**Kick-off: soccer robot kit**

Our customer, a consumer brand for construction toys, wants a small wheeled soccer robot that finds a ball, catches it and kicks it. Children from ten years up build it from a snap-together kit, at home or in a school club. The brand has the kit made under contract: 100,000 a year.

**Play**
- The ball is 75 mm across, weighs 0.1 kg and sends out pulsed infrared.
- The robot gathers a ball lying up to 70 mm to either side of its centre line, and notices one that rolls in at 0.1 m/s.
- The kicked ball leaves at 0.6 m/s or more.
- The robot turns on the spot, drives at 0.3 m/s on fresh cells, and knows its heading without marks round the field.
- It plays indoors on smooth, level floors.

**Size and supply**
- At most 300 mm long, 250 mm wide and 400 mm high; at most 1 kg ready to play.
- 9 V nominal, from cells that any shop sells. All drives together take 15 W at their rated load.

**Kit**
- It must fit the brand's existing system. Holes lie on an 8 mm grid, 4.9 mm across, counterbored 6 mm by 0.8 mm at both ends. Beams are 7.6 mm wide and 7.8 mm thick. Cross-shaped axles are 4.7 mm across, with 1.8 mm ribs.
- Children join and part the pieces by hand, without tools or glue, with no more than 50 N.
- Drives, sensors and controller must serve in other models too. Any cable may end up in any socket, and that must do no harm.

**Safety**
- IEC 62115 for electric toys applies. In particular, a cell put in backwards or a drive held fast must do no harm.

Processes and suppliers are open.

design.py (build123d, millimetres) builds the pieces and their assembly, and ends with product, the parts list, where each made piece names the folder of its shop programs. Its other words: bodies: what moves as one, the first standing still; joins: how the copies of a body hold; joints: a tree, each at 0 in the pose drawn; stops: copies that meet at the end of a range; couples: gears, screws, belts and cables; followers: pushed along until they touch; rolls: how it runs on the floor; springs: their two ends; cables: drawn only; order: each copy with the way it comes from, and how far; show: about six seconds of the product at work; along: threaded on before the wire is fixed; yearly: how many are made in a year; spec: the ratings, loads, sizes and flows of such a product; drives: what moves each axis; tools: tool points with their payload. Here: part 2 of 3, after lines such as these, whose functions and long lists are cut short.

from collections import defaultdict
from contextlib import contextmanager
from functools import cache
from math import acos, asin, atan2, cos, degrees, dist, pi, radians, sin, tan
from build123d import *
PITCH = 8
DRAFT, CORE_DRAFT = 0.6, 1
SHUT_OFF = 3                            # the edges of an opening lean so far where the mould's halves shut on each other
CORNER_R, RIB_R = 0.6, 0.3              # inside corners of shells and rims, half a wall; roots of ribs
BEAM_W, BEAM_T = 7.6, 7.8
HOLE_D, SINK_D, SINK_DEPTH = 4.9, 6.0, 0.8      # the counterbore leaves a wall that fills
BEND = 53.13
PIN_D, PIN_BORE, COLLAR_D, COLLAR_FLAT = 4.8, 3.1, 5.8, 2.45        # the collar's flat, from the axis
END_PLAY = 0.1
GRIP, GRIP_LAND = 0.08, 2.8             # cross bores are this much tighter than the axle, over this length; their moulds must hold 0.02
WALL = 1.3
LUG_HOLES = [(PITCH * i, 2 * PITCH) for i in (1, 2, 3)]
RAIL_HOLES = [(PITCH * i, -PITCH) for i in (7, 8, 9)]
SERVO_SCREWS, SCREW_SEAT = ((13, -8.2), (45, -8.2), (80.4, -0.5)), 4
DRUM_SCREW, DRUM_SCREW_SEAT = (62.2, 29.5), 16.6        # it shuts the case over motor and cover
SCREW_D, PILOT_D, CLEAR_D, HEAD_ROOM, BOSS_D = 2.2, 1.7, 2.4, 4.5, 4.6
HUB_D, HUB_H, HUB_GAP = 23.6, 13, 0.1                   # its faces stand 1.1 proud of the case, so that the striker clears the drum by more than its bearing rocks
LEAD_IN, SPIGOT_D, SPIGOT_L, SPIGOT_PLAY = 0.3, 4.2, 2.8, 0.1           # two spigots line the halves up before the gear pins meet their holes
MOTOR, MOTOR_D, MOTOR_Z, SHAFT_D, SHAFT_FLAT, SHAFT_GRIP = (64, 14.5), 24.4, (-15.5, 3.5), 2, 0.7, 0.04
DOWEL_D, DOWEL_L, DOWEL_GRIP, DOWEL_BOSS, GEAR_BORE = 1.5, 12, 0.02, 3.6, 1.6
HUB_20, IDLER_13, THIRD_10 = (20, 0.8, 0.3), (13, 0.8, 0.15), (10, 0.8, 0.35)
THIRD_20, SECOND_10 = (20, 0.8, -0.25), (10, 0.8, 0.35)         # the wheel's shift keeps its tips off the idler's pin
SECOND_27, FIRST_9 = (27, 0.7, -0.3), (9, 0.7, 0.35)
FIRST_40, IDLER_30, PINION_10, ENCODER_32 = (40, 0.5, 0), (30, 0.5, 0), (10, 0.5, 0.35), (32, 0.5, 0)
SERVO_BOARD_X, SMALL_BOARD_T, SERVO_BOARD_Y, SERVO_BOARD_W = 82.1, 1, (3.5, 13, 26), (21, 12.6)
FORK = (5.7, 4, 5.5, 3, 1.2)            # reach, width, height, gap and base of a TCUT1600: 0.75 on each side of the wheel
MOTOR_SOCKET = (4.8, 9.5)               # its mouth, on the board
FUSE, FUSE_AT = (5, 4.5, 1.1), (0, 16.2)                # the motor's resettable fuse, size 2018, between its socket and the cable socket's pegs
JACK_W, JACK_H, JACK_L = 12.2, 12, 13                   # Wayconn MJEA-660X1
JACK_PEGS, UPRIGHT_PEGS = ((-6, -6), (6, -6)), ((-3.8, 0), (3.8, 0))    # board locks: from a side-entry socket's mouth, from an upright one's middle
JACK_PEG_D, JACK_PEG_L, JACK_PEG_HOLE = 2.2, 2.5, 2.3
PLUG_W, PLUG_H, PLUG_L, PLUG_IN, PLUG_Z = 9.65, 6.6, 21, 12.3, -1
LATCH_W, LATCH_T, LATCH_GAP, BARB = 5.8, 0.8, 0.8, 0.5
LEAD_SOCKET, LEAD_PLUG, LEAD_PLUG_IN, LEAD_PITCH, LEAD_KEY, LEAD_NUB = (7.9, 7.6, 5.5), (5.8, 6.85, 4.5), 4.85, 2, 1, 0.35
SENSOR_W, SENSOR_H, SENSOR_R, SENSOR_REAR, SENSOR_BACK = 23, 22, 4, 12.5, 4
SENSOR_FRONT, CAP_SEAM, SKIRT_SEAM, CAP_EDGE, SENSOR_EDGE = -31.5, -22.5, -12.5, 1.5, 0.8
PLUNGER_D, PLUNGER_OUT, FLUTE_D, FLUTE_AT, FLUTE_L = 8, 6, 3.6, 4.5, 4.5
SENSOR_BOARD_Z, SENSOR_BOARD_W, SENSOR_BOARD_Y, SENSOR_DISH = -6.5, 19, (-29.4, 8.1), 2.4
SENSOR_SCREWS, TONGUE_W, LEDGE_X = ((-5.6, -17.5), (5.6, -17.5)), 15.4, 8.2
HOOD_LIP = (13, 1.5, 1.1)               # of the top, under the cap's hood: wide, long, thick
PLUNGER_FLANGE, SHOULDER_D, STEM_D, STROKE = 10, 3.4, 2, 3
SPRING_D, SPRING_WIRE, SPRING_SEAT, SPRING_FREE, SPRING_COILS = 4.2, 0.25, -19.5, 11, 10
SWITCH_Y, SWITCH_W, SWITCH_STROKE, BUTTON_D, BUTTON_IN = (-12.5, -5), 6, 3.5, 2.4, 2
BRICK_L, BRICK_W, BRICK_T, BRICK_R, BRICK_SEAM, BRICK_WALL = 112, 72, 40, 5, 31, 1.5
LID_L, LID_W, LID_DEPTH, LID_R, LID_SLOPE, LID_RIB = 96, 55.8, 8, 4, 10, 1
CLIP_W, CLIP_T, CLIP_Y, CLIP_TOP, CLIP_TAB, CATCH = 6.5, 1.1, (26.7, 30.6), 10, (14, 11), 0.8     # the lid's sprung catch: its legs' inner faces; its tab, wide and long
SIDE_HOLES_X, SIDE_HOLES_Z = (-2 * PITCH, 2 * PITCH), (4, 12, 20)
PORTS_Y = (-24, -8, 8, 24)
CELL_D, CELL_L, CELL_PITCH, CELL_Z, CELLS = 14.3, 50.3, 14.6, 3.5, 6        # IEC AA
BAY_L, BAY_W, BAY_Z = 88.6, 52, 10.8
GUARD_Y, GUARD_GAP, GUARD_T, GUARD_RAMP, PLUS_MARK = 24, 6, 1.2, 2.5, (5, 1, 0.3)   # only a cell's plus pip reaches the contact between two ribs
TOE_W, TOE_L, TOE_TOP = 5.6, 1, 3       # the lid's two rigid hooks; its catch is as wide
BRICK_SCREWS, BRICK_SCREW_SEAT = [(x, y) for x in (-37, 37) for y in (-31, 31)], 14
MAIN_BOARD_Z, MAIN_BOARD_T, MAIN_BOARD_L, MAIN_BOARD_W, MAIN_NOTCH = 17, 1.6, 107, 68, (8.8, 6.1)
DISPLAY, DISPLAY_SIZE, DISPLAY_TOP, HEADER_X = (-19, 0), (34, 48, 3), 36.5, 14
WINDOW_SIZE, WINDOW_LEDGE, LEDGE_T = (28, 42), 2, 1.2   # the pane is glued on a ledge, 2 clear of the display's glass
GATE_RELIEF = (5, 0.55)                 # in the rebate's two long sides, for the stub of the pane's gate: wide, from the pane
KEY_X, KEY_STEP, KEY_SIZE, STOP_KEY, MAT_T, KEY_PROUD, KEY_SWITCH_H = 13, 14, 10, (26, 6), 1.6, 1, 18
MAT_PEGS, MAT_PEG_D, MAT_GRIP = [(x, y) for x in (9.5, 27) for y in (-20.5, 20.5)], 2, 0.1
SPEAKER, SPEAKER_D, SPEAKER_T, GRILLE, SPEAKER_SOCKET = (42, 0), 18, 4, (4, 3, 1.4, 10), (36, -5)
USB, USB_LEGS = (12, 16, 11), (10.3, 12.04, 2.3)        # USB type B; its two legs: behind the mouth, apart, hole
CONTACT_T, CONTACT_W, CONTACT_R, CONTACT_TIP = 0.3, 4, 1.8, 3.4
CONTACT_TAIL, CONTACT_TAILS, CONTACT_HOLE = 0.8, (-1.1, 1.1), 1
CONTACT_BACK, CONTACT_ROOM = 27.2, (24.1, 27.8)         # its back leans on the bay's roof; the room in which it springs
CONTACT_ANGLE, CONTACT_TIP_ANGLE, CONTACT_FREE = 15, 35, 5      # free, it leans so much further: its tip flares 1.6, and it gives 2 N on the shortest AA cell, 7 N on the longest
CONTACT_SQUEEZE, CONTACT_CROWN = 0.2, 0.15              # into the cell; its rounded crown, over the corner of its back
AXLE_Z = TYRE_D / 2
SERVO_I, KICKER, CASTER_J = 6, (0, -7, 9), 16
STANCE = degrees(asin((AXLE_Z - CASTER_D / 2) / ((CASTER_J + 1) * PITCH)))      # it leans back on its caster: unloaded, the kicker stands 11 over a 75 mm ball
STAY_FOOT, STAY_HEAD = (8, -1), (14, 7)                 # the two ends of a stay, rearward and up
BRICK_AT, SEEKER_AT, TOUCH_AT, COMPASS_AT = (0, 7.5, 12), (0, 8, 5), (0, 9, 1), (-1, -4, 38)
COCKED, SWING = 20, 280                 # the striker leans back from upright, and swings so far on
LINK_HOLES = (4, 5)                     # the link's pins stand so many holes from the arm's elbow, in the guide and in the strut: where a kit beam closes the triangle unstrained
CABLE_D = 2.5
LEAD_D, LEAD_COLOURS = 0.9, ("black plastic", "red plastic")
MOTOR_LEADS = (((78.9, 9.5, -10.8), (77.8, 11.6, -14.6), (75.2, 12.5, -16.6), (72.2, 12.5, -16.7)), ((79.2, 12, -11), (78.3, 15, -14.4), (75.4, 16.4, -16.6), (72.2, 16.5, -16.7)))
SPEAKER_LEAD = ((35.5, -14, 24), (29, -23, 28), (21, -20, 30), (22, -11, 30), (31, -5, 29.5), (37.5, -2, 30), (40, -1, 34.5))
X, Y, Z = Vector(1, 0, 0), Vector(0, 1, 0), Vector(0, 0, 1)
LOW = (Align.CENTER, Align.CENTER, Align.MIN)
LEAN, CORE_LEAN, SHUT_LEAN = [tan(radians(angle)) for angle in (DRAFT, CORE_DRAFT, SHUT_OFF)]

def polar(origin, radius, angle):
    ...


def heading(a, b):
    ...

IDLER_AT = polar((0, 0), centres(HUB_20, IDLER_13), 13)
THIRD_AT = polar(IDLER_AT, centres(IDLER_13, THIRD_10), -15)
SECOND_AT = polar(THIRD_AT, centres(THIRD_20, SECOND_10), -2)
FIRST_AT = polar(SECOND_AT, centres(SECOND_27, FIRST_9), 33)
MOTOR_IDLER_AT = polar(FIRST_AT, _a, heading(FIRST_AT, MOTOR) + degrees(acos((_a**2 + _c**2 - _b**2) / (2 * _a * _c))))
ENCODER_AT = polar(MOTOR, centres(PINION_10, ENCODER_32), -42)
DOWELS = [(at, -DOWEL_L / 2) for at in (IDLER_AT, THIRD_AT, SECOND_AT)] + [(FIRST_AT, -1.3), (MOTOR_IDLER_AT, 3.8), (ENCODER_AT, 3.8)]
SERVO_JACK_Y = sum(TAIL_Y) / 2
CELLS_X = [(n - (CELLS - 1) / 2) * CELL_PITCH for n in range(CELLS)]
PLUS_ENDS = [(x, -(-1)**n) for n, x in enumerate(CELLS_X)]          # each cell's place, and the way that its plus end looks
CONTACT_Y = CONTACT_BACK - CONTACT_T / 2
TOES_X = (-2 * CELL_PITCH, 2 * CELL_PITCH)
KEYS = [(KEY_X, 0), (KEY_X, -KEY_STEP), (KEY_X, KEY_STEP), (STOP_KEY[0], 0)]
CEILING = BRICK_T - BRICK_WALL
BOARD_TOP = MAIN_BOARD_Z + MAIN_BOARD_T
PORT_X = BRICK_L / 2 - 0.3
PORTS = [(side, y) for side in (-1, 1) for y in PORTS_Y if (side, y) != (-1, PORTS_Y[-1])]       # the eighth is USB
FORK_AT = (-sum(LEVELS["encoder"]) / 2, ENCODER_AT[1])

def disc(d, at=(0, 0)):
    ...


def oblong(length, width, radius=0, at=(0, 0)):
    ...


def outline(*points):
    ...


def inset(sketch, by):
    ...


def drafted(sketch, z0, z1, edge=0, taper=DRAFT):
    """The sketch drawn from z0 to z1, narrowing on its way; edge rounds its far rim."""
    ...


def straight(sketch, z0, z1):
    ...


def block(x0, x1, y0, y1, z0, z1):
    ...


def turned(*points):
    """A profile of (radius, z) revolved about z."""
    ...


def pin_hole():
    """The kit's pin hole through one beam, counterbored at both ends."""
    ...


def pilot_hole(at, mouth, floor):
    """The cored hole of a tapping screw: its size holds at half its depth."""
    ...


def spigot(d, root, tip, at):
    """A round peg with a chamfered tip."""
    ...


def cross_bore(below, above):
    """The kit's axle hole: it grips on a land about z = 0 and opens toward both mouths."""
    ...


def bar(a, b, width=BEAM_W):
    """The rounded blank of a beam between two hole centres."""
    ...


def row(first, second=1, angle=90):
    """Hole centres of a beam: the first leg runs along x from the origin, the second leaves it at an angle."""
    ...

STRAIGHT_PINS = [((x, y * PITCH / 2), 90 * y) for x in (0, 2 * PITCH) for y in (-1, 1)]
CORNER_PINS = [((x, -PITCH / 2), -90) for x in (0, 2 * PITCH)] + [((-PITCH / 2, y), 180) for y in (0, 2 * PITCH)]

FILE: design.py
def make_light_barrier():
    """A two-channel slotted light barrier, standing on its board."""
    reach, width, height, gap, base = FORK
    with BuildPart() as p:
        Box(height, width, reach, align=LOW)
        with Locations((0, 0, base)):
            Box(gap, width, reach, align=LOW, mode=Mode.SUBTRACT)
    return p.part


def make_motor_fuse():
    """A resettable fuse, standing on its board."""
    with BuildPart() as p:
        Box(*FUSE, align=LOW)
    return p.part


def servo_board_outline():
    (low, shoulder, top), (wide, narrow) = SERVO_BOARD_Y, SERVO_BOARD_W
    half = [(wide / 2, low), (wide / 2, shoulder), (narrow / 2, shoulder), (narrow / 2, top)]
    with BuildSketch() as s:
        Polygon(*half, *[(-x, y) for x, y in half[::-1]], align=None)
        fillet(s.vertices(), 0.6)
    return s.sketch


def make_servo_board():
    with BuildPart() as p:
        extrude(servo_board_outline(), SMALL_BOARD_T)
        with Locations(*[(x, SERVO_JACK_Y + y) for x, y in UPRIGHT_PEGS]):
            Hole(JACK_PEG_HOLE / 2)
    return p.part


# ================================================================ bought connectors and fasteners
LATCH_Z = PLUG_Z + PLUG_H / 2 + LATCH_GAP


def jack(pegs):
    with BuildPart() as p:
        add([block(-JACK_W / 2, JACK_W / 2, -JACK_L, 0, -JACK_H / 2, JACK_H / 2), *pegs])
        add(block(-PLUG_W / 2 - 0.05, PLUG_W / 2 + 0.05, -PLUG_IN - 0.05, 0, PLUG_Z - PLUG_H / 2 - 0.05, PLUG_Z + PLUG_H / 2 + 0.05), mode=Mode.SUBTRACT)
        add(block(-LATCH_W / 2 - 0.1, LATCH_W / 2 + 0.1, -PLUG_IN - 0.05, 0, 0, LATCH_Z + LATCH_T + 0.05), mode=Mode.SUBTRACT)
        add(block(-LATCH_W / 2 - 0.1, LATCH_W / 2 + 0.1, -PLUG_IN, -1.2, 0, LATCH_Z + LATCH_T + BARB + 0.2), mode=Mode.SUBTRACT)
    return p.part


def make_socket():
    return jack([spigot(JACK_PEG_D, -JACK_H / 2, -JACK_H / 2 - JACK_PEG_L, at) for at in JACK_PEGS])


def make_upright_socket():
    return jack([Plane.XZ * spigot(JACK_PEG_D, JACK_L, JACK_L + JACK_PEG_L, at) for at in UPRIGHT_PEGS])


def make_plug():
    top, tail = LATCH_Z + LATCH_T, PLUG_L - PLUG_IN
    with BuildPart() as p:
        add(block(-PLUG_W / 2, PLUG_W / 2, -PLUG_IN, tail, PLUG_Z - PLUG_H / 2, PLUG_Z + PLUG_H / 2))
        with BuildSketch(Plane.YZ):
            Polygon((-PLUG_IN, 0), (1.5 - PLUG_IN, 0), (1.5 - PLUG_IN, LATCH_Z), (tail - 2, LATCH_Z), (tail - 2, top), (-1.25, top), (-1.25, top + BARB), (-3.5, top), (-PLUG_IN, top), align=None)
        extrude(amount=LATCH_W / 2, both=True)
    return p.part


def make_lead_socket():
    """z = 0 lies on its board."""
    (wide, long, high), w, h = LEAD_SOCKET, LEAD_PLUG[0] / 2 + 0.05, LEAD_PLUG[2] / 2 + 0.05
    with BuildPart() as p:
        add(block(-wide / 2, wide / 2, -long, 0, 0, high))
        add(block(-w, w, -LEAD_PLUG_IN - 0.05, 0, high / 2 - h, high / 2 + h), mode=Mode.SUBTRACT)
        add(block(-LEAD_KEY, LEAD_KEY, -LEAD_PLUG_IN - 0.05, 0, high / 2, high), mode=Mode.SUBTRACT)
        add(block(-w - LEAD_NUB, w + LEAD_NUB, -LEAD_PLUG_IN, -1.2, high / 2 - h / 2, high / 2 + h / 2), mode=Mode.SUBTRACT)
    return p.part


def make_lead_plug():
    """A rib keys it, and a nub on each side holds it."""
    (wide, long, high), middle = LEAD_PLUG, LEAD_SOCKET[2] / 2
    side = [(wide / 2, -LEAD_PLUG_IN + 1), (wide / 2 + LEAD_NUB, -1.6), (wide / 2, -1.25)]
    with BuildPart() as p:
        add(block(-wide / 2, wide / 2, -LEAD_PLUG_IN, long - LEAD_PLUG_IN, middle - high / 2, middle + high / 2))
        add(block(END_PLAY - LEAD_KEY, LEAD_KEY - END_PLAY, -LEAD_PLUG_IN, 0, middle, 2 * middle))
        add(straight(outline(*side, *[(-x, y) for x, y in side[::-1]]), middle - high / 5, middle + high / 5))
    return p.part


def make_screw(length):
    """A 2.2 pan-head screw for plastics."""
    r = SCREW_D / 2
    with BuildPart() as p:
        add(turned((0, -length), (0.2, -length), (r, 1.8 - length), (r, 0), (2.1, 0), (2.1, 1), (1.4, 1.8), (0, 1.8)))
        with Locations((0, 0, 1.8)):
            for turn in (0, 90):
                Box(2.2, 0.5, 2, rotation=(0, 0, turn), mode=Mode.SUBTRACT)
    return p.part


def make_gear_pin():
    with BuildPart() as p:
        Cylinder(DOWEL_D / 2, DOWEL_L, align=LOW)
        chamfer(p.edges().filter_by(GeomType.CIRCLE), 0.15)
    return p.part


# ================================================================ sensors
def sensor_section(by=0):
    """The sensor's cross section, in x and z, widest at its seam."""
    w, h = SENSOR_W / 2 - by, SENSOR_H / 2 - by
    narrow = w - h * LEAN
    with BuildSketch() as s:
        Polygon((w, 0), (narrow, h), (-narrow, h), (-w, 0), (-narrow, -h), (narrow, -h), align=None)
        fillet([v for v in s.vertices() if abs(v.Y) > 1], SENSOR_R - by)
    return s.sketch


def sensor_tube(y0, y1, by=0, taper=0, edge=0):
    return Plane.XZ * drafted(sensor_section(by), -y0, -y1, edge, taper)


def sensor_room():
    """The base's inside, up to the drafted face of its rear wall."""
    with BuildPart() as p:
        add(sensor_tube(SENSOR_FRONT, SENSOR_REAR, WALL))
        add(block(-SENSOR_W, SENSOR_W, SENSOR_FRONT, SENSOR_REAR, 0, SENSOR_H))
        split(bisect_by=Plane((0, SENSOR_REAR - SENSOR_BACK, 0), z_dir=(0, -1, LEAN)))
    return p.part


def plug_window():
    """The way of the plug, in a dish that evens out the rear wall."""
    window = block(-PLUG_W / 2 - 0.5, PLUG_W / 2 + 0.5, SENSOR_REAR - SENSOR_BACK - 1, SENSOR_REAR + 1, SENSOR_JACK_Z - JACK_H / 2 + 1, SENSOR_JACK_Z + JACK_H / 2 - 1)
    return window + sensor_tube(SENSOR_REAR, SENSOR_REAR - SENSOR_DISH, WALL + 0.3)


SENSOR_JACK_Z, SENSOR_MOUTH = SENSOR_BOARD_Z + SMALL_BOARD_T + JACK_H / 2, SENSOR_REAR - SENSOR_BACK - 0.15
TONGUE_Z, SENSOR_FLOOR = 2 - SENSOR_H / 2, 1 - SENSOR_H / 2       # the screws' heads lie flush; ribs start within the floor


def make_sensor_base():
    foot = Plane((0, 0, -2 * PITCH), x_dir=Y, z_dir=X)
    with BuildPart() as p:
        add(sensor_tube(SKIRT_SEAM, SENSOR_REAR, edge=SENSOR_EDGE))
        add(sensor_room(), mode=Mode.SUBTRACT)
        add(plug_window(), mode=Mode.SUBTRACT)
        add(block(-TONGUE_W / 2, TONGUE_W / 2, SENSOR_SCREWS[0][1] - BOSS_D / 2 - 0.4, SKIRT_SEAM, TONGUE_Z, TONGUE_Z + WALL))
        add(block(-TONGUE_W / 2, TONGUE_W / 2, SKIRT_SEAM, SKIRT_SEAM + 2 * WALL, SENSOR_FLOOR, TONGUE_Z + WALL))
        for x in (-LEDGE_X, LEDGE_X):
            add(drafted(oblong(WALL, 2 * PITCH, at=(x, -1)), SENSOR_FLOOR, SENSOR_BOARD_Z))
        for at in SENSOR_SCREWS:
            add(straight(disc(BOSS_D - 0.4, at), TONGUE_Z, SENSOR_BOARD_Z))
            add(straight(disc(CLEAR_D - 0.1, at), TONGUE_Z, SENSOR_BOARD_Z), mode=Mode.SUBTRACT)
        with Locations(foot):
            add(bar((-PITCH, 0), (PITCH, 0)))
            for way in (1, -1):
                add(drafted(oblong(2.5 * PITCH, 3, at=(0, 2 * PITCH - SENSOR_H / 2 - 1)), 0, way * (BEAM_T / 2 - END_PLAY)))
            with GridLocations(PITCH, 0, 3, 1):
                add(pin_hole(), mode=Mode.SUBTRACT)
    return p.part


def over_chin(by=0):
    """All that lies above the edge of the cap's chin, which rises toward the hood; by: so much more all round."""
    foot, rise = SKIRT_SEAM - 0.05, (SKIRT_SEAM - CAP_SEAM) * SHUT_LEAN
    return Plane.YZ * straight(outline((CAP_SEAM - by, rise - by), (foot, -by), (SENSOR_REAR, -by), (SENSOR_REAR, SENSOR_H), (CAP_SEAM - by, SENSOR_H)), -2 * SENSOR_W, 2 * SENSOR_W)


def sensor_top_blank():
    with BuildPart() as p:
        add(sensor_tube(CAP_SEAM, SENSOR_REAR - SENSOR_BACK - 0.05))
        split(bisect_by=Plane.XY)
    return p.part


def hood_lip():
    """It hangs under the roof's front edge, and its tip is chamfered for the cap."""
    (wide, long, thick), ceiling = HOOD_LIP, SENSOR_H / 2 - WALL
    tip, seat = CAP_SEAM - long, ceiling - END_PLAY
    side = [(tip, seat - thick), (CAP_SEAM + WALL, seat - thick), (CAP_SEAM + WALL, ceiling), (CAP_SEAM, ceiling), (CAP_SEAM, seat), (tip + LEAD_IN, seat), (tip, seat - LEAD_IN)]
    return Plane.YZ * straight(outline(*side), -wide / 2, wide / 2)


def make_sensor_top():
    """Its bosses clamp the board; the rib between them seats the touch sensor's spring and stops its plunger. A lip in front carries the cap."""
    roof = SENSOR_H / 2 - 1
    with BuildPart() as p:
        add(sensor_top_blank())
        add(over_chin(), mode=Mode.INTERSECT)
        add(sensor_tube(SENSOR_FRONT, SENSOR_REAR, WALL), mode=Mode.SUBTRACT)
        add(hood_lip())
        add(drafted(oblong(2 * SENSOR_SCREWS[1][0], WALL + 0.3, at=(0, SPRING_SEAT + WALL / 2 + 0.05)), roof, -SPRING_D / 2 - 0.3))
        with BuildSketch(Plane.XZ.offset(-SPRING_SEAT)):
            with Locations((0, -STEM_D)):
                SlotCenterToCenter(2 * STEM_D, STEM_D + 0.4, rotation=90)
        extrude(amount=2 * WALL, both=True, mode=Mode.SUBTRACT)
        for at in SENSOR_SCREWS:
            add(drafted(disc(BOSS_D + 0.2, at), roof, SENSOR_BOARD_Z + SMALL_BOARD_T))
            add(pilot_hole(at, SENSOR_BOARD_Z + SMALL_BOARD_T, 2), mode=Mode.SUBTRACT)
    return p.part


def cap_blank():
    return sensor_tube(SKIRT_SEAM - 0.05, SENSOR_FRONT, taper=DRAFT, edge=CAP_EDGE)


def make_sensor_cap():
    """A hood, which rests on the top's lip, and a longer chin; the heads of the two screws sit in the chin and lock it."""
    with BuildPart() as p:
        add(cap_blank())
        add(sensor_tube(SKIRT_SEAM, SENSOR_FRONT + WALL, WALL - 0.1, DRAFT, CORNER_R), mode=Mode.SUBTRACT)
        add(over_chin(0.05), mode=Mode.SUBTRACT)
        pad = oblong(TONGUE_W + 0.8, TONGUE_Z - SENSOR_FLOOR + 0.2, at=(0, (TONGUE_Z + SENSOR_FLOOR) / 2 - 0.1))
        add(Plane.XZ * drafted(pad, -SENSOR_FRONT - 1, 0.05 - SKIRT_SEAM))       # the chin is thicker under the tongue
        for at in SENSOR_SCREWS:
            add(straight(disc(HEAD_ROOM - 0.2, at), -SENSOR_H, TONGUE_Z + 1), mode=Mode.SUBTRACT)
    return p.part


def make_touch_cap():
    with BuildPart() as p:
        add(make_sensor_cap())
        add(Plane.XZ * straight(disc(PLUNGER_D + 0.4), 0, -SENSOR_FRONT), mode=Mode.SUBTRACT)
    return p.part


PLUNGER_BACK = SENSOR_FRONT + 2 * WALL + 0.2
STEM_END = SWITCH_Y[0] - SWITCH_STROKE


def make_plunger():
    """z points into the sensor, as the sensor's y does."""
    tip, stop = SENSOR_FRONT - PLUNGER_OUT, SENSOR_FRONT + WALL
    with BuildPart() as p:
        add(drafted(disc(PLUNGER_D + 0.1), stop, tip, 0.5))
        for n in range(4):
            add(drafted(disc(FLUTE_D, polar((0, 0), FLUTE_AT, 45 + 90 * n)), tip, tip + FLUTE_L), mode=Mode.SUBTRACT)
        add(straight(disc(PLUNGER_FLANGE), stop, PLUNGER_BACK))
        add(drafted(disc(SHOULDER_D), PLUNGER_BACK, SPRING_SEAT - STROKE))
        add(drafted(disc(STEM_D), PLUNGER_BACK, STEM_END))
        with Locations((0, 0, SENSOR_FRONT - GRIP_LAND / 2)):
            add(cross_bore(PLUNGER_OUT - GRIP_LAND / 2, 0), mode=Mode.SUBTRACT)
    return p.part


def make_spring():
    with BuildPart() as p:
        Cylinder(SPRING_D / 2, SPRING_SEAT - PLUNGER_BACK, align=LOW)
        Cylinder(SPRING_D / 2 - SPRING_WIRE, SPRING_SEAT - PLUNGER_BACK, align=LOW, mode=Mode.SUBTRACT)
    return p.part


def make_touch_switch():
    with BuildPart() as p:
        add(block(-SWITCH_W / 2, SWITCH_W / 2, *SWITCH_Y, SENSOR_BOARD_Z + SMALL_BOARD_T, SWITCH_W / 2))
        add(Plane.XZ * straight(disc(BUTTON_D + 0.1), -SWITCH_Y[0], -SWITCH_Y[0] - BUTTON_IN - SWITCH_STROKE), mode=Mode.SUBTRACT)
    return p.part


def make_switch_button():
    with BuildPart() as p:
        add(Plane.XZ * straight(disc(BUTTON_D), -STEM_END, -SWITCH_Y[0] - BUTTON_IN))
    return p.part


def sensor_board_outline():
    return oblong(SENSOR_BOARD_W, SENSOR_BOARD_Y[1] - SENSOR_BOARD_Y[0], 1, at=(0, sum(SENSOR_BOARD_Y) / 2))


def make_sensor_board():
    with BuildPart() as p:
        extrude(sensor_board_outline(), SMALL_BOARD_T)
        with Locations(*SENSOR_SCREWS):
            Hole(CLEAR_D / 2)
        with Locations(*[(x, SENSOR_MOUTH + y) for x, y in JACK_PEGS]):
            Hole(JACK_PEG_HOLE / 2)
    return p.part


# ================================================================ controller
def brick_outline(by=0):
    return oblong(BRICK_L - 2 * by, BRICK_W - 2 * by, BRICK_R - by)


def side_holes():
    """Places of the pin holes in the controller's two long sides; z points outward."""
    return [Location(Plane((x, way * (BRICK_W / 2 - PITCH / 2), z), x_dir=X, z_dir=way * Y)) for way in (-1, 1) for x in SIDE_HOLES_X for z in SIDE_HOLES_Z]


def side_hole():
    """A pin hole that is open behind its land, for the pin's lip."""
    land, back = BEAM_T / 2 - SINK_DEPTH, PITCH / 2 - 0.5
    return turned((0, -back), (HOLE_D / 2 - back * LEAN, -back), (HOLE_D / 2 + land * LEAN, land), (SINK_D / 2, land), (SINK_D / 2 + land * CORE_LEAN, PITCH), (0, PITCH))


def contact_room(x, way, by=0):
    """The plan of the niche in which a contact springs, or of what lies so far round it."""
    return oblong(CONTACT_W + 0.4 + 2 * by, CONTACT_ROOM[1] - CONTACT_ROOM[0] + 2 * by, RIB_R + by, at=(x, way * sum(CONTACT_ROOM) / 2))


def battery_bay():
    """The room of the cells. Two ribs stand beside each plus contact, ramped for the cell's shoulder."""
    half = BAY_W / 2
    with BuildSketch() as plan:
        Rectangle(BAY_L + 0.2, BAY_W + 0.2)
        with Locations(*[(x, way * half) for x, way in PLUS_ENDS]):
            with GridLocations(GUARD_GAP + GUARD_T, 0, 2, 1):
                Rectangle(GUARD_T, BAY_W - 2 * GUARD_Y, mode=Mode.SUBTRACT)
        fillet(plan.vertices().filter_by(lambda v: abs(v.Y) > half), 1)
    with BuildPart() as p:
        add(drafted(plan.sketch, 0, BAY_Z, CORNER_R))
        add(Plane.YZ * straight(outline((-half, 0), (half, 0), (GUARD_Y - 0.2, GUARD_RAMP), (0.2 - GUARD_Y, GUARD_RAMP)), 1 - BAY_L / 2, BAY_L / 2 - 1))
    return p.part


def brick_base_blank():
    """The base's outside, with the battery bay and the screw wells."""
    long, wide, deep = PLUS_MARK
    clip_room = (BAY_W / 2 - 1, CLIP_Y[1] + CLIP_T + END_PLAY + BRICK_WALL * SHUT_LEAN)
    with BuildPart() as p:
        add(drafted(brick_outline(), BRICK_SEAM, 0, 1.2))
        add(battery_bay(), mode=Mode.SUBTRACT)
        for x, way in PLUS_ENDS:
            add([drafted(contact_room(x, end, 0.1), 0, BAY_Z) for end in (-1, 1)], mode=Mode.SUBTRACT)
            add([straight(oblong(*size, at=(x, way * CELL_L / 3)), BAY_Z, BAY_Z + deep) for size in ((long, wide), (wide, long))], mode=Mode.SUBTRACT)
        add(drafted(oblong(CLIP_W + 0.6, clip_room[1] - clip_room[0], at=(0, sum(clip_room) / 2)), 0, CLIP_TOP + 0.3, taper=SHUT_OFF), mode=Mode.SUBTRACT)
        for x in TOES_X:
            add(drafted(oblong(TOE_W + 0.4, LID_W - BAY_W, at=(x, -BAY_W / 2)), 0, TOE_TOP + 0.8), mode=Mode.SUBTRACT)
        for at in BRICK_SCREWS:
            add(drafted(disc(HEAD_ROOM + 0.2, at), 0, BRICK_SCREW_SEAT), mode=Mode.SUBTRACT)
    return p.part


def port_notches():
    """The notches of the seven ports and of USB, in the base's two ends."""
    return [drafted(oblong(PITCH, JACK_W + 0.3, at=(way * BRICK_L / 2, y)), BOARD_TOP - END_PLAY, BRICK_SEAM, taper=-SHUT_OFF) for way in (-1, 1) for y in PORTS_Y]


def make_controller_base():
    inner = BRICK_W / 2 - PITCH + SINK_DEPTH + END_PLAY
    with BuildPart() as room:
        add(drafted(brick_outline(BRICK_WALL), BRICK_SEAM, BRICK_WALL))
        add(drafted(oblong(BAY_L + 2.4, BAY_W + 2.6, 2), 0, BAY_Z + WALL), mode=Mode.SUBTRACT)
        fillet(room.edges().group_by(Axis.Z)[0], CORNER_R)
        for x, y in BRICK_SCREWS:
            add(drafted(oblong(HEAD_ROOM + 2.8, PITCH, 2, at=(x, y)), 0, MAIN_BOARD_Z), mode=Mode.SUBTRACT)
        add(drafted(oblong(CELL_PITCH, 2 * WALL, at=(0, CONTACT_ROOM[1])), 0, BAY_Z + WALL), mode=Mode.SUBTRACT)      # round the lid's clip
        for way in (-1, 1):
            add([drafted(contact_room(x, way, WALL), 0, BAY_Z + WALL) for x in CELLS_X], mode=Mode.SUBTRACT)
            for x in SIDE_HOLES_X:
                add(drafted(oblong(BEAM_W + 0.6, PITCH, at=(x, way * (inner - 0.25 + PITCH / 2))), 0, SIDE_HOLES_Z[-1] + BEAM_W / 2), mode=Mode.SUBTRACT)
                add(drafted(oblong(SINK_D + 0.2, 1.4, at=(x, way * (inner - 0.65))), SIDE_HOLES_Z[-1] + PITCH / 2, SIDE_HOLES_Z[0] - SINK_D / 2))        # room for the pins' lips
    with BuildPart() as p:
        add(brick_base_blank())
        add(room.part, mode=Mode.SUBTRACT)
        with Locations(*side_holes()):
            add(side_hole(), mode=Mode.SUBTRACT)
        for at in BRICK_SCREWS:
            add(straight(disc(CLEAR_D, at), 0, MAIN_BOARD_Z), mode=Mode.SUBTRACT)
        add(port_notches(), mode=Mode.SUBTRACT)
        for way in (-1, 1):
            for x in CELLS_X:       # the contacts come down through the bay's roof with their board
                add(drafted(contact_room(x, way, 0.1).moved(Pos(0, way * (CONTACT_BACK - CONTACT_ROOM[1] + 0.05))), MAIN_BOARD_Z, BAY_Z), mode=Mode.SUBTRACT)
    return p.part


def key_outlines():
    """The enter key, the two arrow keys and the stop key."""
    arrows = []
    for x, y in KEYS[1:3]:
        out = KEY_SIZE / 2 * (1 if y > 0 else -1)
        with BuildSketch() as s:
            Polygon(*[(x - KEY_SIZE / 2 - 1, y - out), (x + KEY_SIZE / 2 + 1, y - out), (x, y + 1.4 * out)][::1 if y > 0 else -1], align=None)
            fillet(s.vertices(), 1.2)
        arrows.append(s.sketch)
    return [oblong(KEY_SIZE, KEY_SIZE, 1.2, KEYS[0]), *arrows, oblong(STOP_KEY[1], KEY_SIZE, 1.2, KEYS[3])]


def pane_outline(by=0):
    return oblong(*[size + 2 * (WINDOW_LEDGE + by) for size in WINDOW_SIZE], WINDOW_LEDGE + by)


def brick_top_blank():
    """The top's outside, with the rebate of the window and the relief for its gate."""
    with BuildPart() as p:
        add(drafted(brick_outline(), BRICK_SEAM, BRICK_T, 3.5))
        add(straight(Pos(*DISPLAY) * pane_outline(END_PLAY), CEILING, BRICK_T), mode=Mode.SUBTRACT)
        add(straight(oblong(WINDOW_SIZE[0] + 2 * (WINDOW_LEDGE + GATE_RELIEF[1]), GATE_RELIEF[0], at=DISPLAY), CEILING, BRICK_T), mode=Mode.SUBTRACT)
    return p.part


def make_controller_top():
    slots, step, width, length = GRILLE
    with BuildPart() as p:
        add(brick_top_blank())
        add(drafted(brick_outline(BRICK_WALL), BRICK_SEAM, CEILING, 2), mode=Mode.SUBTRACT)
        for at in BRICK_SCREWS:
            add(drafted(disc(BOSS_D + 0.4, at), CEILING + 0.5, BOARD_TOP))
            add(pilot_hole(at, BOARD_TOP, BOARD_TOP + 10), mode=Mode.SUBTRACT)
        add(straight(disc(SPEAKER_D + 2 * WALL, SPEAKER), CEILING - 2.5, CEILING))
        add(straight(disc(SPEAKER_D + 0.1, SPEAKER), CEILING - 2.5, CEILING), mode=Mode.SUBTRACT)
        add(straight(Pos(*DISPLAY) * pane_outline(BRICK_WALL), CEILING - LEDGE_T, CEILING))
        add([spigot(MAT_PEG_D, CEILING, CEILING - MAT_T - 1, at) for at in MAT_PEGS])
        for sketch in (oblong(*WINDOW_SIZE, 1, DISPLAY), *[inset(key, -0.25) for key in key_outlines()]):
            add(straight(sketch, CEILING - LEDGE_T, BRICK_T), mode=Mode.SUBTRACT)
        with BuildSketch(Plane.XY.offset(CEILING)):
            with Locations(SPEAKER):
                with GridLocations(step, 0, slots, 1):
                    SlotOverall(length, width, rotation=90)
        extrude(amount=BRICK_WALL, mode=Mode.SUBTRACT)
    return p.part


def lid_blank():
    return drafted(oblong(LID_L, LID_W, LID_R), 0, -LID_DEPTH, 1.5, LID_SLOPE)


CATCH_Z = BRICK_WALL + 0.05


def clip_blank():
    """The outside of the lid's clip: its sides lean toward its bend."""
    with BuildPart() as p:
        add(block(-CLIP_W / 2, CLIP_W / 2, CLIP_Y[0], CLIP_Y[1] + CLIP_T, 0, CLIP_TOP))
        for across, lean in ((Axis.X, SHUT_OFF), (Axis.Y, DRAFT)):
            draft(p.faces().filter_by(across), Plane.XY, lean)
        fillet(p.edges().group_by(Axis.Z)[-1], CLIP_T)
    return p.part

def clip_gap():
    """The room between the two legs of the lid's clip."""
    near, far, bend = CLIP_Y[0] + CLIP_T, CLIP_Y[1], CLIP_TOP - CLIP_T
    return Plane.YZ * straight(outline((near, 0), (far, 0), (far - 0.1, bend - 0.6), (far - 0.7, bend), (near + 0.7, bend), (near + 0.1, bend - 0.6)), -CLIP_W, CLIP_W)


def make_battery_lid():
    """Two rigid toes hook under the base's upper edge. A square catch on a U spring holds the lower edge: press its tab toward the lid, and pull."""
    floor, edge, back = WALL - LID_DEPTH, -LID_W / 2, CLIP_Y[1] + CLIP_T
    with BuildPart() as clip:
        add(clip_blank())
        add(clip_gap(), mode=Mode.SUBTRACT)
        add(Plane.YZ * straight(outline((back - 0.3, CATCH_Z), (back + CATCH, CATCH_Z), (back + CATCH, CATCH_Z + 0.4), (back - 0.3, CATCH_Z + 2.8)), -TOE_W / 2, TOE_W / 2))
        add(drafted(oblong(CLIP_TAB[0], CLIP_T + 0.2, 0.4, (0, back - CLIP_T / 2 - 0.1)), 0, -CLIP_TAB[1]))
    with BuildPart() as p:
        add(lid_blank())
        add(drafted(oblong(LID_L - 2 * WALL, LID_W - 2 * WALL, LID_R - WALL), 0, floor, CORNER_R, LID_SLOPE), mode=Mode.SUBTRACT)
        add([straight(oblong(BAY_L, LID_RIB, at=(0, y)), floor, CELL_Z - CELL_D / 2 - END_PLAY) for y in (-CELL_L / 4, CELL_L / 4)])
        fillet(p.edges(Select.LAST).group_by(Axis.Z)[0], RIB_R)
        toe = outline((edge - TOE_L, CATCH_Z), (edge + 0.2, CATCH_Z), (edge + 0.2, 0), (edge + WALL, 0), (edge + WALL, TOE_TOP - 0.5), (edge + WALL - 0.5, TOE_TOP), (edge - TOE_L, TOE_TOP - 0.3))
        for x in TOES_X:
            add(Plane.YZ * straight(toe, x - TOE_W / 2, x + TOE_W / 2))
        add(clip.part)
    return p.part


def make_window():
    with BuildPart() as p:
        extrude(pane_outline(), BRICK_WALL)
    return p.part


def make_key_mat():
    with BuildPart() as p:
        add(straight(oblong(STOP_KEY[0] - KEY_X + KEY_SIZE + 2, 2 * KEY_STEP + 2 * KEY_SIZE - 2, 2, ((KEY_X + STOP_KEY[0]) / 2 - 1, 0)), 0, MAT_T))
        for key in key_outlines():
            add(straight(key, MAT_T, MAT_T + BRICK_WALL + KEY_PROUD))
        with Locations(*MAT_PEGS):
            Hole((MAT_PEG_D - MAT_GRIP) / 2)
    return p.part


def make_key_switch():
    """A 6 x 6 tactile switch with a long stem."""
    with BuildPart() as p:
        Box(6, 6, 3.6, align=LOW)
        Cylinder(1.7, KEY_SWITCH_H, align=LOW)
    return p.part


def make_display():
    """A 100 x 64 display module on two pin headers."""
    high = DISPLAY_TOP - BOARD_TOP
    with BuildPart() as p:
        add(straight(oblong(*DISPLAY_SIZE[:2]), high - DISPLAY_SIZE[2], high))
        with GridLocations(2 * HEADER_X, 0, 2, 1):
            Box(2.5, 12.7, high, align=LOW)
    return p.part


def make_speaker():
    with BuildPart() as p:
        add(straight(disc(SPEAKER_D), 0, -SPEAKER_T / 2))
        add(straight(disc(SPEAKER_D / 2), 0, -SPEAKER_T))
    return p.part


def make_usb_socket():
    wide, deep, high = USB
    with BuildPart() as p:
        add(block(-wide / 2, wide / 2, -deep, 0, 0, high))
        add(block(-4.2, 4.2, -9, 0, 1.6, 9.4), mode=Mode.SUBTRACT)
        add(block(-2.8, 2.8, -9, -1, 3.9, 7.1))
    return p.part


def make_cell():
    with BuildPart() as p:
        Cylinder(CELL_D / 2, CELL_L - 1.3, align=LOW)
        chamfer(p.edges().filter_by(GeomType.CIRCLE), 0.4)
        Cylinder(2.55, CELL_L, align=LOW)
    return p.part


# The contact's flat: x across it, y from the board's underside toward its tip; it bends up toward the cell and back again
CONTACT_LEG = (CONTACT_BACK - CONTACT_CROWN - CELL_L / 2 + CONTACT_SQUEEZE) / sin(radians(CONTACT_ANGLE))
CONTACT_FOOT = MAIN_BOARD_Z - CELL_Z - CONTACT_LEG * cos(radians(CONTACT_ANGLE))
CONTACT_STEM = MAIN_BOARD_T + 1


def make_cell_contact():
    knee = (CONTACT_FOOT, 0)
    apex = polar(knee, CONTACT_LEG, CONTACT_ANGLE)
    with BuildPart() as p:
        with BuildSketch(Plane.YZ):
            with BuildLine():
                FilletPolyline((0, 0), knee, apex, polar(apex, CONTACT_TIP, -CONTACT_TIP_ANGLE), radius=(CONTACT_R + CONTACT_T, CONTACT_R))
                offset(amount=CONTACT_T, side=Side.LEFT)
            make_face()
        extrude(amount=CONTACT_W / 2, both=True)
        add([block(x - CONTACT_TAIL / 2, x + CONTACT_TAIL / 2, -CONTACT_STEM, 0, 0, CONTACT_T) for x in CONTACT_TAILS])
    return p.part


def main_board_outline():
    with BuildSketch() as s:
        Rectangle(MAIN_BOARD_L, MAIN_BOARD_W)
        with Locations(*[(x, y) for x in SIDE_HOLES_X for y in (-MAIN_BOARD_W / 2, MAIN_BOARD_W / 2)]):
            Rectangle(MAIN_NOTCH[0], 2 * MAIN_NOTCH[1], mode=Mode.SUBTRACT)
        fillet(s.vertices().filter_by(lambda v: abs(v.X) < MAIN_BOARD_L / 2 - 1), 1.5)
        fillet(s.vertices().filter_by(lambda v: abs(v.X) > MAIN_BOARD_L / 2 - 1), 3)
    return s.sketch


def make_main_board():
    with BuildPart() as p:
        extrude(main_board_outline(), MAIN_BOARD_T)
        with Locations(*BRICK_SCREWS):
            Hole(CLEAR_D / 2)
        with Locations(*[(x + tail, y) for x in CELLS_X for tail in CONTACT_TAILS for y in (-CONTACT_Y, CONTACT_Y)]):
            Hole(CONTACT_HOLE / 2)
        with Locations(*[(side * (PORT_X + behind), y + across) for side, y in PORTS for across, behind in JACK_PEGS]):
            Hole(JACK_PEG_HOLE / 2)
        with Locations((USB_LEGS[0] - PORT_X, PORTS_Y[-1])):
            with GridLocations(0, USB_LEGS[1], 1, 2):
                Hole(USB_LEGS[2] / 2)
    return p.part


# ================================================================ where everything goes, and in what order
places, bodies, order = defaultdict(list), {"frame": []}, []
joins, joints, couples, drives, cables = [], [], [], [], []
holes, shanks = [], []          # the middle of each pin hole, and of each length of pin
open_steps = [order]
TRAVEL, STANDING = 60, Pos(0, 0, AXLE_Z) * Rot(-STANCE, 0, 0) * Pos(0, 0, -AXLE_Z)

STRAIGHT_BEAMS = (3, 5, 7, 9, 11, 13, 15)
_stubs = lambda stubs: [polar(at, PITCH / 2, turn) for at, turn in stubs]
HOLES = {**{f"Beam {n}": row(n) for n in STRAIGHT_BEAMS}, "Black beam 3": row(3), "Corner connector": [(PITCH, 0), (0, PITCH)],
         "L beam 3x5": row(5, 3), "L beam 2x4": row(4, 2), "Bent beam": row(6, 4, 180 - BEND),
         "Caster block": row(3)[1:], "Guide block": row(4)[1:], "Black connector": row(3)[::2], "Sensor base": [(0, y, -2 * PITCH) for y in (-PITCH, 0, PITCH)],
         "Gear case": LUG_HOLES + [(*at, PITCH) for at in RAIL_HOLES], "Motor case": [(*at, -PITCH) for at in RAIL_HOLES],
         "Hub flange": [(*polar((0, 0), PITCH, 90 * n), HUB_H + END_PLAY - PITCH / 2) for n in range(4)], "Controller base": [at.position for at in side_holes()]}
_two, _three = [[((n - 0.5) * PITCH, 0) for n in range(lengths)] for lengths in (2, 3)]
SHANKS = {"Pin": _two, "Blue pin": _two, "Short pin": _two, "Long pin": _three, "Blue long pin": _three, "Grey long pin": _three,
          "Straight connector": _stubs(STRAIGHT_PINS), "Black connector": _stubs(STRAIGHT_PINS), "Corner connector": _stubs(CORNER_PINS)}


def grid(i, j, k):
    return Vector(i * PITCH, j * PITCH, AXLE_Z + k * PITCH)


def lay(cell, along, up):
    """A place on the grid, with the piece's x along one way and its z along another."""
    return Location(Plane(grid(*cell), x_dir=along, z_dir=up))


def spot(at, *point):
    return (at * Pos(Vector(*point))).position


def stood(point):
    """Where a point of the grid lies when the robot stands on its three wheels."""
    return list(spot(STANDING, point))


def leant(way):
    return list(Vector(way).rotate(Axis.X, -STANCE))


def put(piece, at, body="frame"):
    places[piece].append(STANDING * at)
    name = f"{piece}-{len(places[piece])}"
    bodies.setdefault(body, []).append(name)
    holes.extend((name, spot(at, point)) for point in HOLES.get(piece, ()))
    shanks.extend((name, spot(at, point)) for point in SHANKS.get(piece, ()))
    return name


def fit(way, *names, travel=TRAVEL, path=(), **more):
    """The next step of assembly: these copies come from that side, or along a path."""
    how = {"from": leant(way), "travel": travel} if way else {"path": [leant(move) for move in path]} if path else {}
    open_steps[-1].append({"put": list(names), **how, **more})
    return names[0]


@contextmanager
def group(name):
    open_steps.append([])
    yield "@" + name
    order.append({"group": name, "steps": open_steps.pop()})


def join(kind, one, *others):
    joins.extend([one, other, kind] for other in others)


def hinge(name, at, axis, on="frame"):
    limits = {"range": [-SWING, 0]} if name == "kicker" else {}
    joints.append({"name": name, "type": "hinge", "on": on, "moves": name, "at": stood(at), "axis": leant(axis), **limits})


def straight_beam(way, count, cell, along, bore, body="frame", piece="Beam"):
    return fit(way, put(f"{piece} {count}", lay(cell, along, bore), body))


def l_beam(way, size, corner, long, short, body="frame"):
    return fit(way, put(f"L beam {size}", lay(corner, long, long.cross(short)), body))


def pins(way, piece, ahead, *collars, body="frame"):
    """Pins with their collars at these grid points; ahead is the way that the longer end points."""
    return fit(way, *[put(piece, lay(cell, ahead, Y), body) for cell in collars])


def bushes(way, piece, axle, *cells, body="frame", along=X, path=()):
    names = [put(piece, lay(cell, Y, along), body) for cell in cells]
    join("press", axle, *names)
    return fit(way, *names, path=path)


def plug_in(socket, mouth):
    """Latches a plug into a socket; gives the place and the direction of its cable."""
    out = spot(mouth, Y) - mouth.position
    join("snap", socket, fit(out, put("Plug", mouth), travel=PLUG_L))
    return spot(mouth, 0, PLUG_L - PLUG_IN, PLUG_Z), out


def lead_plug_in(socket, mouth):
    """Pushes home the plug of a motor or the speaker; gives the ends of its two leads."""
    join("snap", socket, fit(spot(mouth, Y) - mouth.position, put("Lead plug", mouth), travel=LEAD_PLUG[1]))
    return [spot(mouth, way * LEAD_PITCH / 2, LEAD_PLUG[1] - LEAD_PLUG_IN, LEAD_SOCKET[2] / 2) for way in (-1, 1)]


def mesh(at, turn, teeth, to, other):
    """The angle at which the other gear meshes with this one."""
    line = heading(at, to)
    return line + 180 + 180 / other[0] - (turn - line) * teeth[0] / other[0]


def servo(axis, at, hub_turn=0):
    """One servo, built up in its gear case. Its z is the robot's x. Gives its group, its hub gear and the end of its cable."""
    train = [("Hub gear", axis, (0, 0), None, HUB_20), ("Hub idler", f"{axis} idler", IDLER_AT, IDLER_13, IDLER_13), ("Third gear", f"{axis} third gear", THIRD_AT, THIRD_10, THIRD_20),
             ("Second gear", f"{axis} second gear", SECOND_AT, SECOND_10, SECOND_27), ("First gear", f"{axis} first gear", FIRST_AT, FIRST_9, FIRST_40),
             ("Motor idler", f"{axis} motor idler", MOTOR_IDLER_AT, IDLER_30, IDLER_30), ("Pinion", f"{axis} rotor", MOTOR, PINION_10, PINION_10),
             ("Encoder wheel", f"{axis} encoder", ENCODER_AT, ENCODER_32, None)]
    gears, seats, turn, last = {}, {}, hub_turn, None
    for piece, body, centre, toward_hub, toward_motor in train:
        if last:
            turn = mesh(last[2], turn, last[4], centre, toward_hub)
        seats[piece] = at * Pos(*centre) * Rot(0, 0, turn)
        gears[piece] = put(piece, seats[piece], body)
        hinge(body, seats[piece].position, X)
        if last:
            couples.append({"follows": body, "drive": last[1], "ratio": -last[4][0] / toward_hub[0], "between": [gears[piece], gears[last[0]]]})
        last = piece, body, centre, toward_hub, toward_motor
    rear = spot(at, X) - at.position
    face = at * Location(Plane((SERVO_BOARD_X, 0, 0), x_dir=-Z, z_dir=X))
    mouth = at * Location(Plane((SERVO_BOARD_X + SMALL_BOARD_T + JACK_L, SERVO_JACK_Y, 0), x_dir=-Z, z_dir=-Y))      # its latch lies toward the rails, opposite its pins
    motor_mouth = face * Location(Plane(MOTOR_SOCKET, x_dir=Y, z_dir=-Z))
    with group(f"{axis} board") as board_group:
        board = fit(None, put("Servo board", face))
        socket = fit(rear, put("Upright socket", mouth))
        fork = fit(-rear, put("Light barrier", face * Pos(*FORK_AT) * Rot(0, 180, 0)))
        motor_socket = fit(-rear, put("Lead socket", motor_mouth))
        fuse = fit(-rear, put("Motor fuse", face * Pos(*FUSE_AT) * Rot(0, 180, 0)))
        join("solder", board, socket, fork, motor_socket, fuse)
    with group(f"{axis} cover") as cover_group:
        fit(None, put("Servo cover", at))
        fit(None, board_group, path=[-rear * (JACK_L + 1), spot(at, -Y * TRAVEL) - at.position])
    with group(f"{axis} motor") as motor_group:
        motor, shaft = put("Motor", at * Pos(*MOTOR)), put("Motor shaft", seats["Pinion"], f"{axis} rotor")
        fit(None, motor, shaft)
        join("press", shaft, fit(X, gears["Pinion"]))
    with group(f"{axis} servo") as whole:
        case = fit(None, put("Gear case", at))
        dowels = [put("Gear pin", at * Pos(*centre, low)) for centre, low in DOWELS]
        join("press", case, *dowels)
        fit(-X, *dowels[:-1])
        fit(-X, cover_group)
        fit(None, gears["Encoder wheel"], path=[spot(at, *polar((0, 0), FORK[0] - FORK[4], 195)) - at.position, -X * TRAVEL])
        fit(-X, dowels[-1])
        for piece in ("Motor idler", "First gear", "Second gear", "Third gear", "Hub idler", "Hub gear"):
            fit(-X, gears[piece])
        fit(-X, motor_group)
        lead_ends = lead_plug_in(motor_socket, motor_mouth)
        fit(-X, put("Motor case", at))
        fit(-X, *[put("Short screw", at * Pos(*centre, -SCREW_SEAT) * Rot(180, 0, 0)) for centre in SERVO_SCREWS],
            put("Long screw", at * Pos(*DRUM_SCREW, -DRUM_SCREW_SEAT) * Rot(180, 0, 0)))
        for way, flip in ((X, 0), (-X, 180)):
            join("snap", gears["Hub gear"], fit(way, put("Hub flange", seats["Hub gear"] * Rot(flip, 0, 0), axis)))
        lead = plug_in(socket, mouth)
    for end, way, finish in zip(lead_ends, MOTOR_LEADS, LEAD_COLOURS):
        cable([end, *[spot(at, *point) for point in way]], -X, -rear, LEAD_D, finish)
    # 9 V motor, 8200 rpm free: 5 mN m at its rated 0.55 A, 12.6 at the driver's limit of 1.3 A; through 48:1, of which the greased gears pass 83 %
    drives.append({"joint": axis, "by": [motor, shaft], "rated": 0.17, "peak": 0.5, "speed": 1020, "brake": False})
    return whole, gears["Hub gear"], lead


def sensor(name, cell, board, cap="Sensor cap"):
    """One sensor, looking forward. Gives its group and the end of its cable."""
    at = Pos(grid(*cell))
    mouth = at * Pos(0, SENSOR_MOUTH, SENSOR_JACK_Z)
    touch = cap == "Touch cap"
    with group(f"{name} board") as board_group:
        board = fit(None, put(board, at * Pos(0, 0, SENSOR_BOARD_Z)))
        socket = fit(Z, put("Socket", mouth))
        join("solder", board, socket)
        if touch:
            join("solder", board, fit(Z, put("Touch switch", at), put("Switch button", at, "button")))
    with group(name) as whole:
        fit(None, put("Sensor base", at))
        fit(Z, board_group)
        fit(Z, put("Sensor top", at))
        if touch:
            fit(-Y, put("Spring", at * Pos(0, PLUNGER_BACK, 0) * Rot(-90, 0, 0)))
            fit(-Y, put("Plunger", at * Rot(-90, 0, 0), "pad"))
        fit(-Y, put(cap, at))
        fit(-Z, *[put("Short screw", at * Pos(*centre, TONGUE_Z) * Rot(180, 0, 0)) for centre in SENSOR_SCREWS])
        lead = plug_in(socket, mouth)
    return whole, lead


def controller():
    """The controller, crosswise, its lid forward. Gives its group and the mouths of its motor and sensor ports."""
    at = lay(BRICK_AT, X, Y)
    ports, edge = {1: [], -1: []}, lambda side, y: at * Pos(side * PORT_X, y, BOARD_TOP) * Rot(0, 0, -90 * side)
    speaker_mouth = at * Pos(*SPEAKER_SOCKET, BOARD_TOP) * Rot(0, 0, 180)
    with group("main board") as board_group:
        board = fit(None, put("Main board", at * Pos(0, 0, MAIN_BOARD_Z)))
        parts = [put("Key switch", at * Pos(*key, BOARD_TOP)) for key in KEYS] + [put("Display", at * Pos(*DISPLAY, BOARD_TOP))]
        for side, y in PORTS:
            mouth = edge(side, y) * Pos(0, 0, JACK_H / 2)
            parts.append(put("Socket", mouth))
            ports[side].append((parts[-1], mouth))
        parts += [put("USB socket", edge(-1, PORTS_Y[-1])), put("Lead socket", speaker_mouth)]
        fit(Y, *parts)
        contacts = [put("Cell contact", at * Location(Plane((x, way * CONTACT_BACK, MAIN_BOARD_Z), x_dir=way * X, z_dir=-way * Y)) * Rot(0, 0, 180)) for x in CELLS_X for way in (-1, 1)]
        fit(-Y, *contacts)
        join("solder", board, *parts, *contacts)
    with group("controller front") as front:
        top = fit(None, put("Controller top", at))
        join("glue", top, fit(-Y, put("Speaker", at * Pos(*SPEAKER, CEILING))), fit(Y, put("Window", at * Pos(*DISPLAY, CEILING))))
        join("press", top, fit(-Y, put("Key mat", at * Pos(0, 0, CEILING - MAT_T))))
    with group("controller") as whole:
        base = fit(None, put("Controller base", at))
        fit(Y, board_group)
        lead_ends = lead_plug_in(parts[-1], speaker_mouth)
        fit(Y, front)
        fit(-Y, *[put("Long screw", at * Pos(*centre, BRICK_SCREW_SEAT) * Rot(180, 0, 0)) for centre in BRICK_SCREWS])
        for x, way in PLUS_ENDS:
            fit(-Y, put("Cell", at * Pos(x, 0, CELL_Z) * Rot(-90 * way, 0, 0) * Pos(0, 0, -CELL_L / 2)))
        toes_in = {"at": stood(spot(at, 0, -LID_W / 2, 0)), "axis": leant(-X), "angle": LID_SLOPE + 1}
        join("snap", base, fit(None, put("Battery lid", at), path=[-Z * (TOE_L - 0.2), -Y * TRAVEL], turn=toes_in))
    for end, way, finish in zip(lead_ends, (1, -1), LEAD_COLOURS):
        cable([end, *[spot(at, x + way, y, z + way * (z < BRICK_SEAM)) for x, y, z in SPEAKER_LEAD]], Z, Y, LEAD_D, finish)
    return whole, ports[-1], ports[1]


def cable(points, first, last, d=CABLE_D, finish="black plastic"):
    points = [Vector(p) for p in points]
    ways = [first, *[((b - a).normalized() + (c - b).normalized()).normalized() for a, b, c in zip(points, points[1:], points[2:])], last]
    cables.append({"d": d, "finish": finish, "through": [["frame", stood(p), leant(w)] for p, w in zip(points, ways)]})


def lead(unit, port, *between):
    """A flat six-core cable from a unit to a port of the controller."""
    cable([unit[0], *between, port[0]], unit[1], -port[1])


def side_module(s, axis):
    """A drive servo with its posts, uprights and funnel arm; s is 1 on the left."""
    out, i = s * X, SERVO_I
    unit, hub, end = servo(axis, lay((s * i, 0, 0), Y, X))
    # The arm is a pinned triangle. Outward its strut bears on the connector's two pins, inward its guide on the L beam; the degree that it rocks either way is left out
    splay, (a, b) = degrees(acos((BEAM_W + COLLAR_D + END_PLAY) / 2 / PITCH)) - 1, [n * PITCH for n in LINK_HOLES]
    elbow = degrees(acos((a**2 + b**2 - (2 * PITCH)**2) / (2 * a * b)))
    strut = Pos(grid(s * (i + 2), -5, -1)) * Rot(0, 0, s * splay - 90) * Pos(-2 * PITCH, 0, 0)
    guide = Pos(spot(strut, 8 * PITCH, 0, PITCH)) * Rot(0, 0, s * (splay + elbow) - 90) * Pos(-7 * PITCH, 0, 0)
    front, rear = spot(guide, 7 * PITCH - a, 0, PITCH), spot(strut, 8 * PITCH - b, 0, 2 * PITCH)
    link = Location(Plane(front, x_dir=rear - front, z_dir=Z))
    peg = lambda piece, on, x: put(piece, on * Pos(x, 0, -PITCH / 2) * Rot(0, 90, 0))
    with group(f"{axis} arm") as arm:
        fit(None, put("Beam 9", strut))
        fit(Z, peg("Blue pin", guide, 7 * PITCH), peg("Grey long pin" if s > 0 else "Long pin", link, 2 * PITCH))
        fit(Z, put("Beam 11", guide))
        fit(Z, peg("Pin", link, 0))
    with group(f"{axis} side") as whole:
        fit(None, unit)
        pins(-out, "Long pin", out, (s * (i - 0.5), 1, 2), (s * (i - 0.5), 2, 2))
        l_beam(-out, "3x5", (s * (i - 1), 1, 2), Z, Y)
        straight_beam(out, 7, (s * (i + 1), -4, 2), Y, X)
        pins(-out, "Pin", out, (s * (i + 0.5), -3, 2), (s * (i + 0.5), -1, 2))
        l_beam(-out, "3x5", (s * i, -5, 2), Y, -Z)
        fit(out, put("Corner connector", lay((s * (i + 1), -5, 0), out, out.cross(Z))))
        fit(Z, put("Long pin", lay((s * (i + 2), -5, 0.5), -Z, X)))         # its window lies where the arm bends it least
        fit(-Z, arm)
        fit(Z, put("Beam 3", link))
        pins(out, "Pin", out, (s * (i - 0.5), 1, 4), (s * (i - 0.5), 1, 6))
        straight_beam(out, 3, (s * i, 1, 4), Y, X)
        straight_beam(out, 13, (s * i, 1, 6), Y, X)
        pins(-out, "Pin", out, *[(s * (i - 0.5), j, k) for j, k in ((2, 4), (2, 6), (3, 6))])
        straight_beam(-out, 5, (s * (i - 1), 2, 3), Z, X)
        straight_beam(-out, 3, (s * (i - 1), 3, 4), Z, X)
        pins(-out, "Long pin", out, (s * (i - 1.5), 3, 2))
        straight_beam(-out, 5, (s * (i - 2), 3, 1), Z, X)           # it ends 5.6 short of the striker's sweep
        pins(out, "Pin", out, (s * (i + 0.5), 5, 6))
        pins(out, "Blue long pin", out, (s * (i + 0.5), 7, 6))
        for j in (5, 7):
            straight_beam(out, 15, (s * (i + 1), j, 6), Z, X)
        fit(out, put("Straight connector", lay((s * (i + 2), 5, 15), Y, Z)))
        if s > 0:       # a spare pin; the battery lid swings out on the other side
            pins(-out, "Pin", out, (i + 0.5, 5, 11))
    return whole, hub, end


def stay(s, axle):
    """A beam from a tie axle up to a caster beam: it keeps the drive servo's rails off the floor. A bush holds it on the axle."""
    foot, head = Vector(0, *STAY_FOOT), Vector(0, *STAY_HEAD)
    straight_beam(s * X, round((head - foot).length) + 1, (s * (SERVO_I - 3), *STAY_FOOT), head - foot, X)
    bushes(s * X, "Bush", axle, (s * (SERVO_I - 2), *STAY_FOOT))


def sensor_carrier():
    """The touch sensor and the ball seeker, on three cross axles. Gives also the rear two, whose bushes tie the sides together."""
    touch, touch_end = sensor("touch sensor", TOUCH_AT, "Touch board", "Touch cap")
    seeker, seeker_end = sensor("ball seeker", SEEKER_AT, "Seeker board")
    with group("seeker mount") as mount:
        fit(None, put("Guide block", lay((0, 3, 1), Z, X)))
        pins(-X, "Pin", X, (-0.5, 3, 3))
        pins(-X, "Grey long pin", X, (-0.5, 3, 2))
        straight_beam(-X, 7, (-1, 3, 3), Y, X)
        pins(X, "Pin", X, (-0.5, 7, 3))
        pins(X, "Long pin", X, (-0.5, 8, 3))
        fit(X, seeker)
        straight_beam(X, 3, (1, 7, 3), Y, X)
        pins(X, "Long pin", -X, (1.5, 9, 3))
        pins(-X, "Pin", X, (-1.5, 9, 3))
        front = fit(X, put("Axle 12", lay((0, 3, 4), X, Z)), travel=2 * TRAVEL)
        for s in (1, -1):
            bushes(s * X, "Half bush", front, (s * 0.75, 3, 4))
    with group("sensor carrier") as whole:
        fit(None, touch)
        axles = {j: put("Axle 12", lay((0, j, -1), X, Z)) for j in (8, 9)}
        fit(X, *axles.values(), travel=2 * TRAVEL)
        for j, axle in axles.items():
            for s in (1, -1):
                bushes(s * X, "Bush", axle, (s, j, -1))
        l_beam(X, "3x5", (2, 9, -1), Z, -Y)
        fit(None, mount, path=[-X * (PITCH + 1), Z * TRAVEL])
        l_beam(-X, "3x5", (-2, 9, -1), Z, -Y)
    return whole, touch_end, seeker_end, axles


def caster():
    j = CASTER_J
    with group("caster") as whole:
        head = fit(None, put("Caster block", lay((0, j, 3), Y, X), "caster"))
        pins(X, "Long pin", -X, (0.5, j + 1, 3), (0.5, j + 2, 3), body="caster")
        left = l_beam(X, "2x4", (1, j + 1, 3), -Z, Y, "caster")
        axle = fit(-X, put("Axle 3", lay((0, j + 1, 0), X, Z), "caster"))
        fit(-X, put("Caster wheel", lay((0, j + 1, 0), Y, X), "caster wheel"))
        join("press", axle, left, l_beam(-X, "2x4", (-1, j + 1, 3), -Z, Y, "caster"))
        pivot = fit(Z, put("Axle 6", lay((0, j, 5.5), Z, Y), "caster"))
        join("press", pivot, head)
        bushes(Z, "Bush", pivot, (0, j, 4), body="caster", along=Z)
    hinge("caster", grid(0, j, 5), Z)
    hinge("caster wheel", grid(0, j + 1, 0), X, "caster")
    return whole, pivot


def caster_beam(s, name):
    """One of the two beams that carry the caster, with the connector whose pin takes the head of a stay."""
    j, k = STAY_HEAD
    with group(name) as whole:
        straight_beam(None, 9, (2 * s, CASTER_J - 8, k - 1), Y, Z)
        pins(Z, "Pin", Z, (2 * s, j - 2, k - 0.5), (2 * s, j, k - 0.5))
        fit(Z, put("Black connector", lay((2 * s, j - 2, k), Y, Z)))
    return whole


def kicker_head():
    """The kicker servo between two L beams, with the foot of the mast."""
    unit, hub, end = servo("kicker", lay(KICKER, Z, X), -COCKED)
    with group("mast foot") as mast_foot:
        fit(None, put("Black connector", lay((-2, -3, 20), Y, Z)))
        straight_beam(X, 9, (-1, -3, 20), Z, X)
    with group("head") as whole:
        straight_beam(None, 7, (1, -6, 20), Y, X)
        pins(X, "Long pin", -X, (1.5, -6, 20))
        pins(X, "Pin", X, (1.5, -4, 20))
        l_beam(X, "3x5", (2, -6, 20), -Z, Y)
        fit(X, put("Black connector", lay((2, -3, 20), Y, Z)))
        pins(-X, "Long pin", -X, (0.5, -2, 20), (0.5, 0, 20))
        straight_beam(-X, 7, (0, -6, 20), Y, X)
        straight_beam(-X, 3, (-1, -2, 20), Y, X)
        pins(-X, "Long pin", -X, (-0.5, -5, 20), (-0.5, -4, 20))
        straight_beam(-X, 9, (-1, -5, 20), Z, X)
        pins(-X, "Pin", X, (1.5, -6, 16), (1.5, -6, 18))
        fit(-X, unit)
        pins(-X, "Pin", X, (-1.5, -6, 16), (-1.5, -6, 18))
        l_beam(-X, "3x5", (-2, -6, 20), -Z, Y)
        fit(-X, mast_foot)
    return whole, hub, end
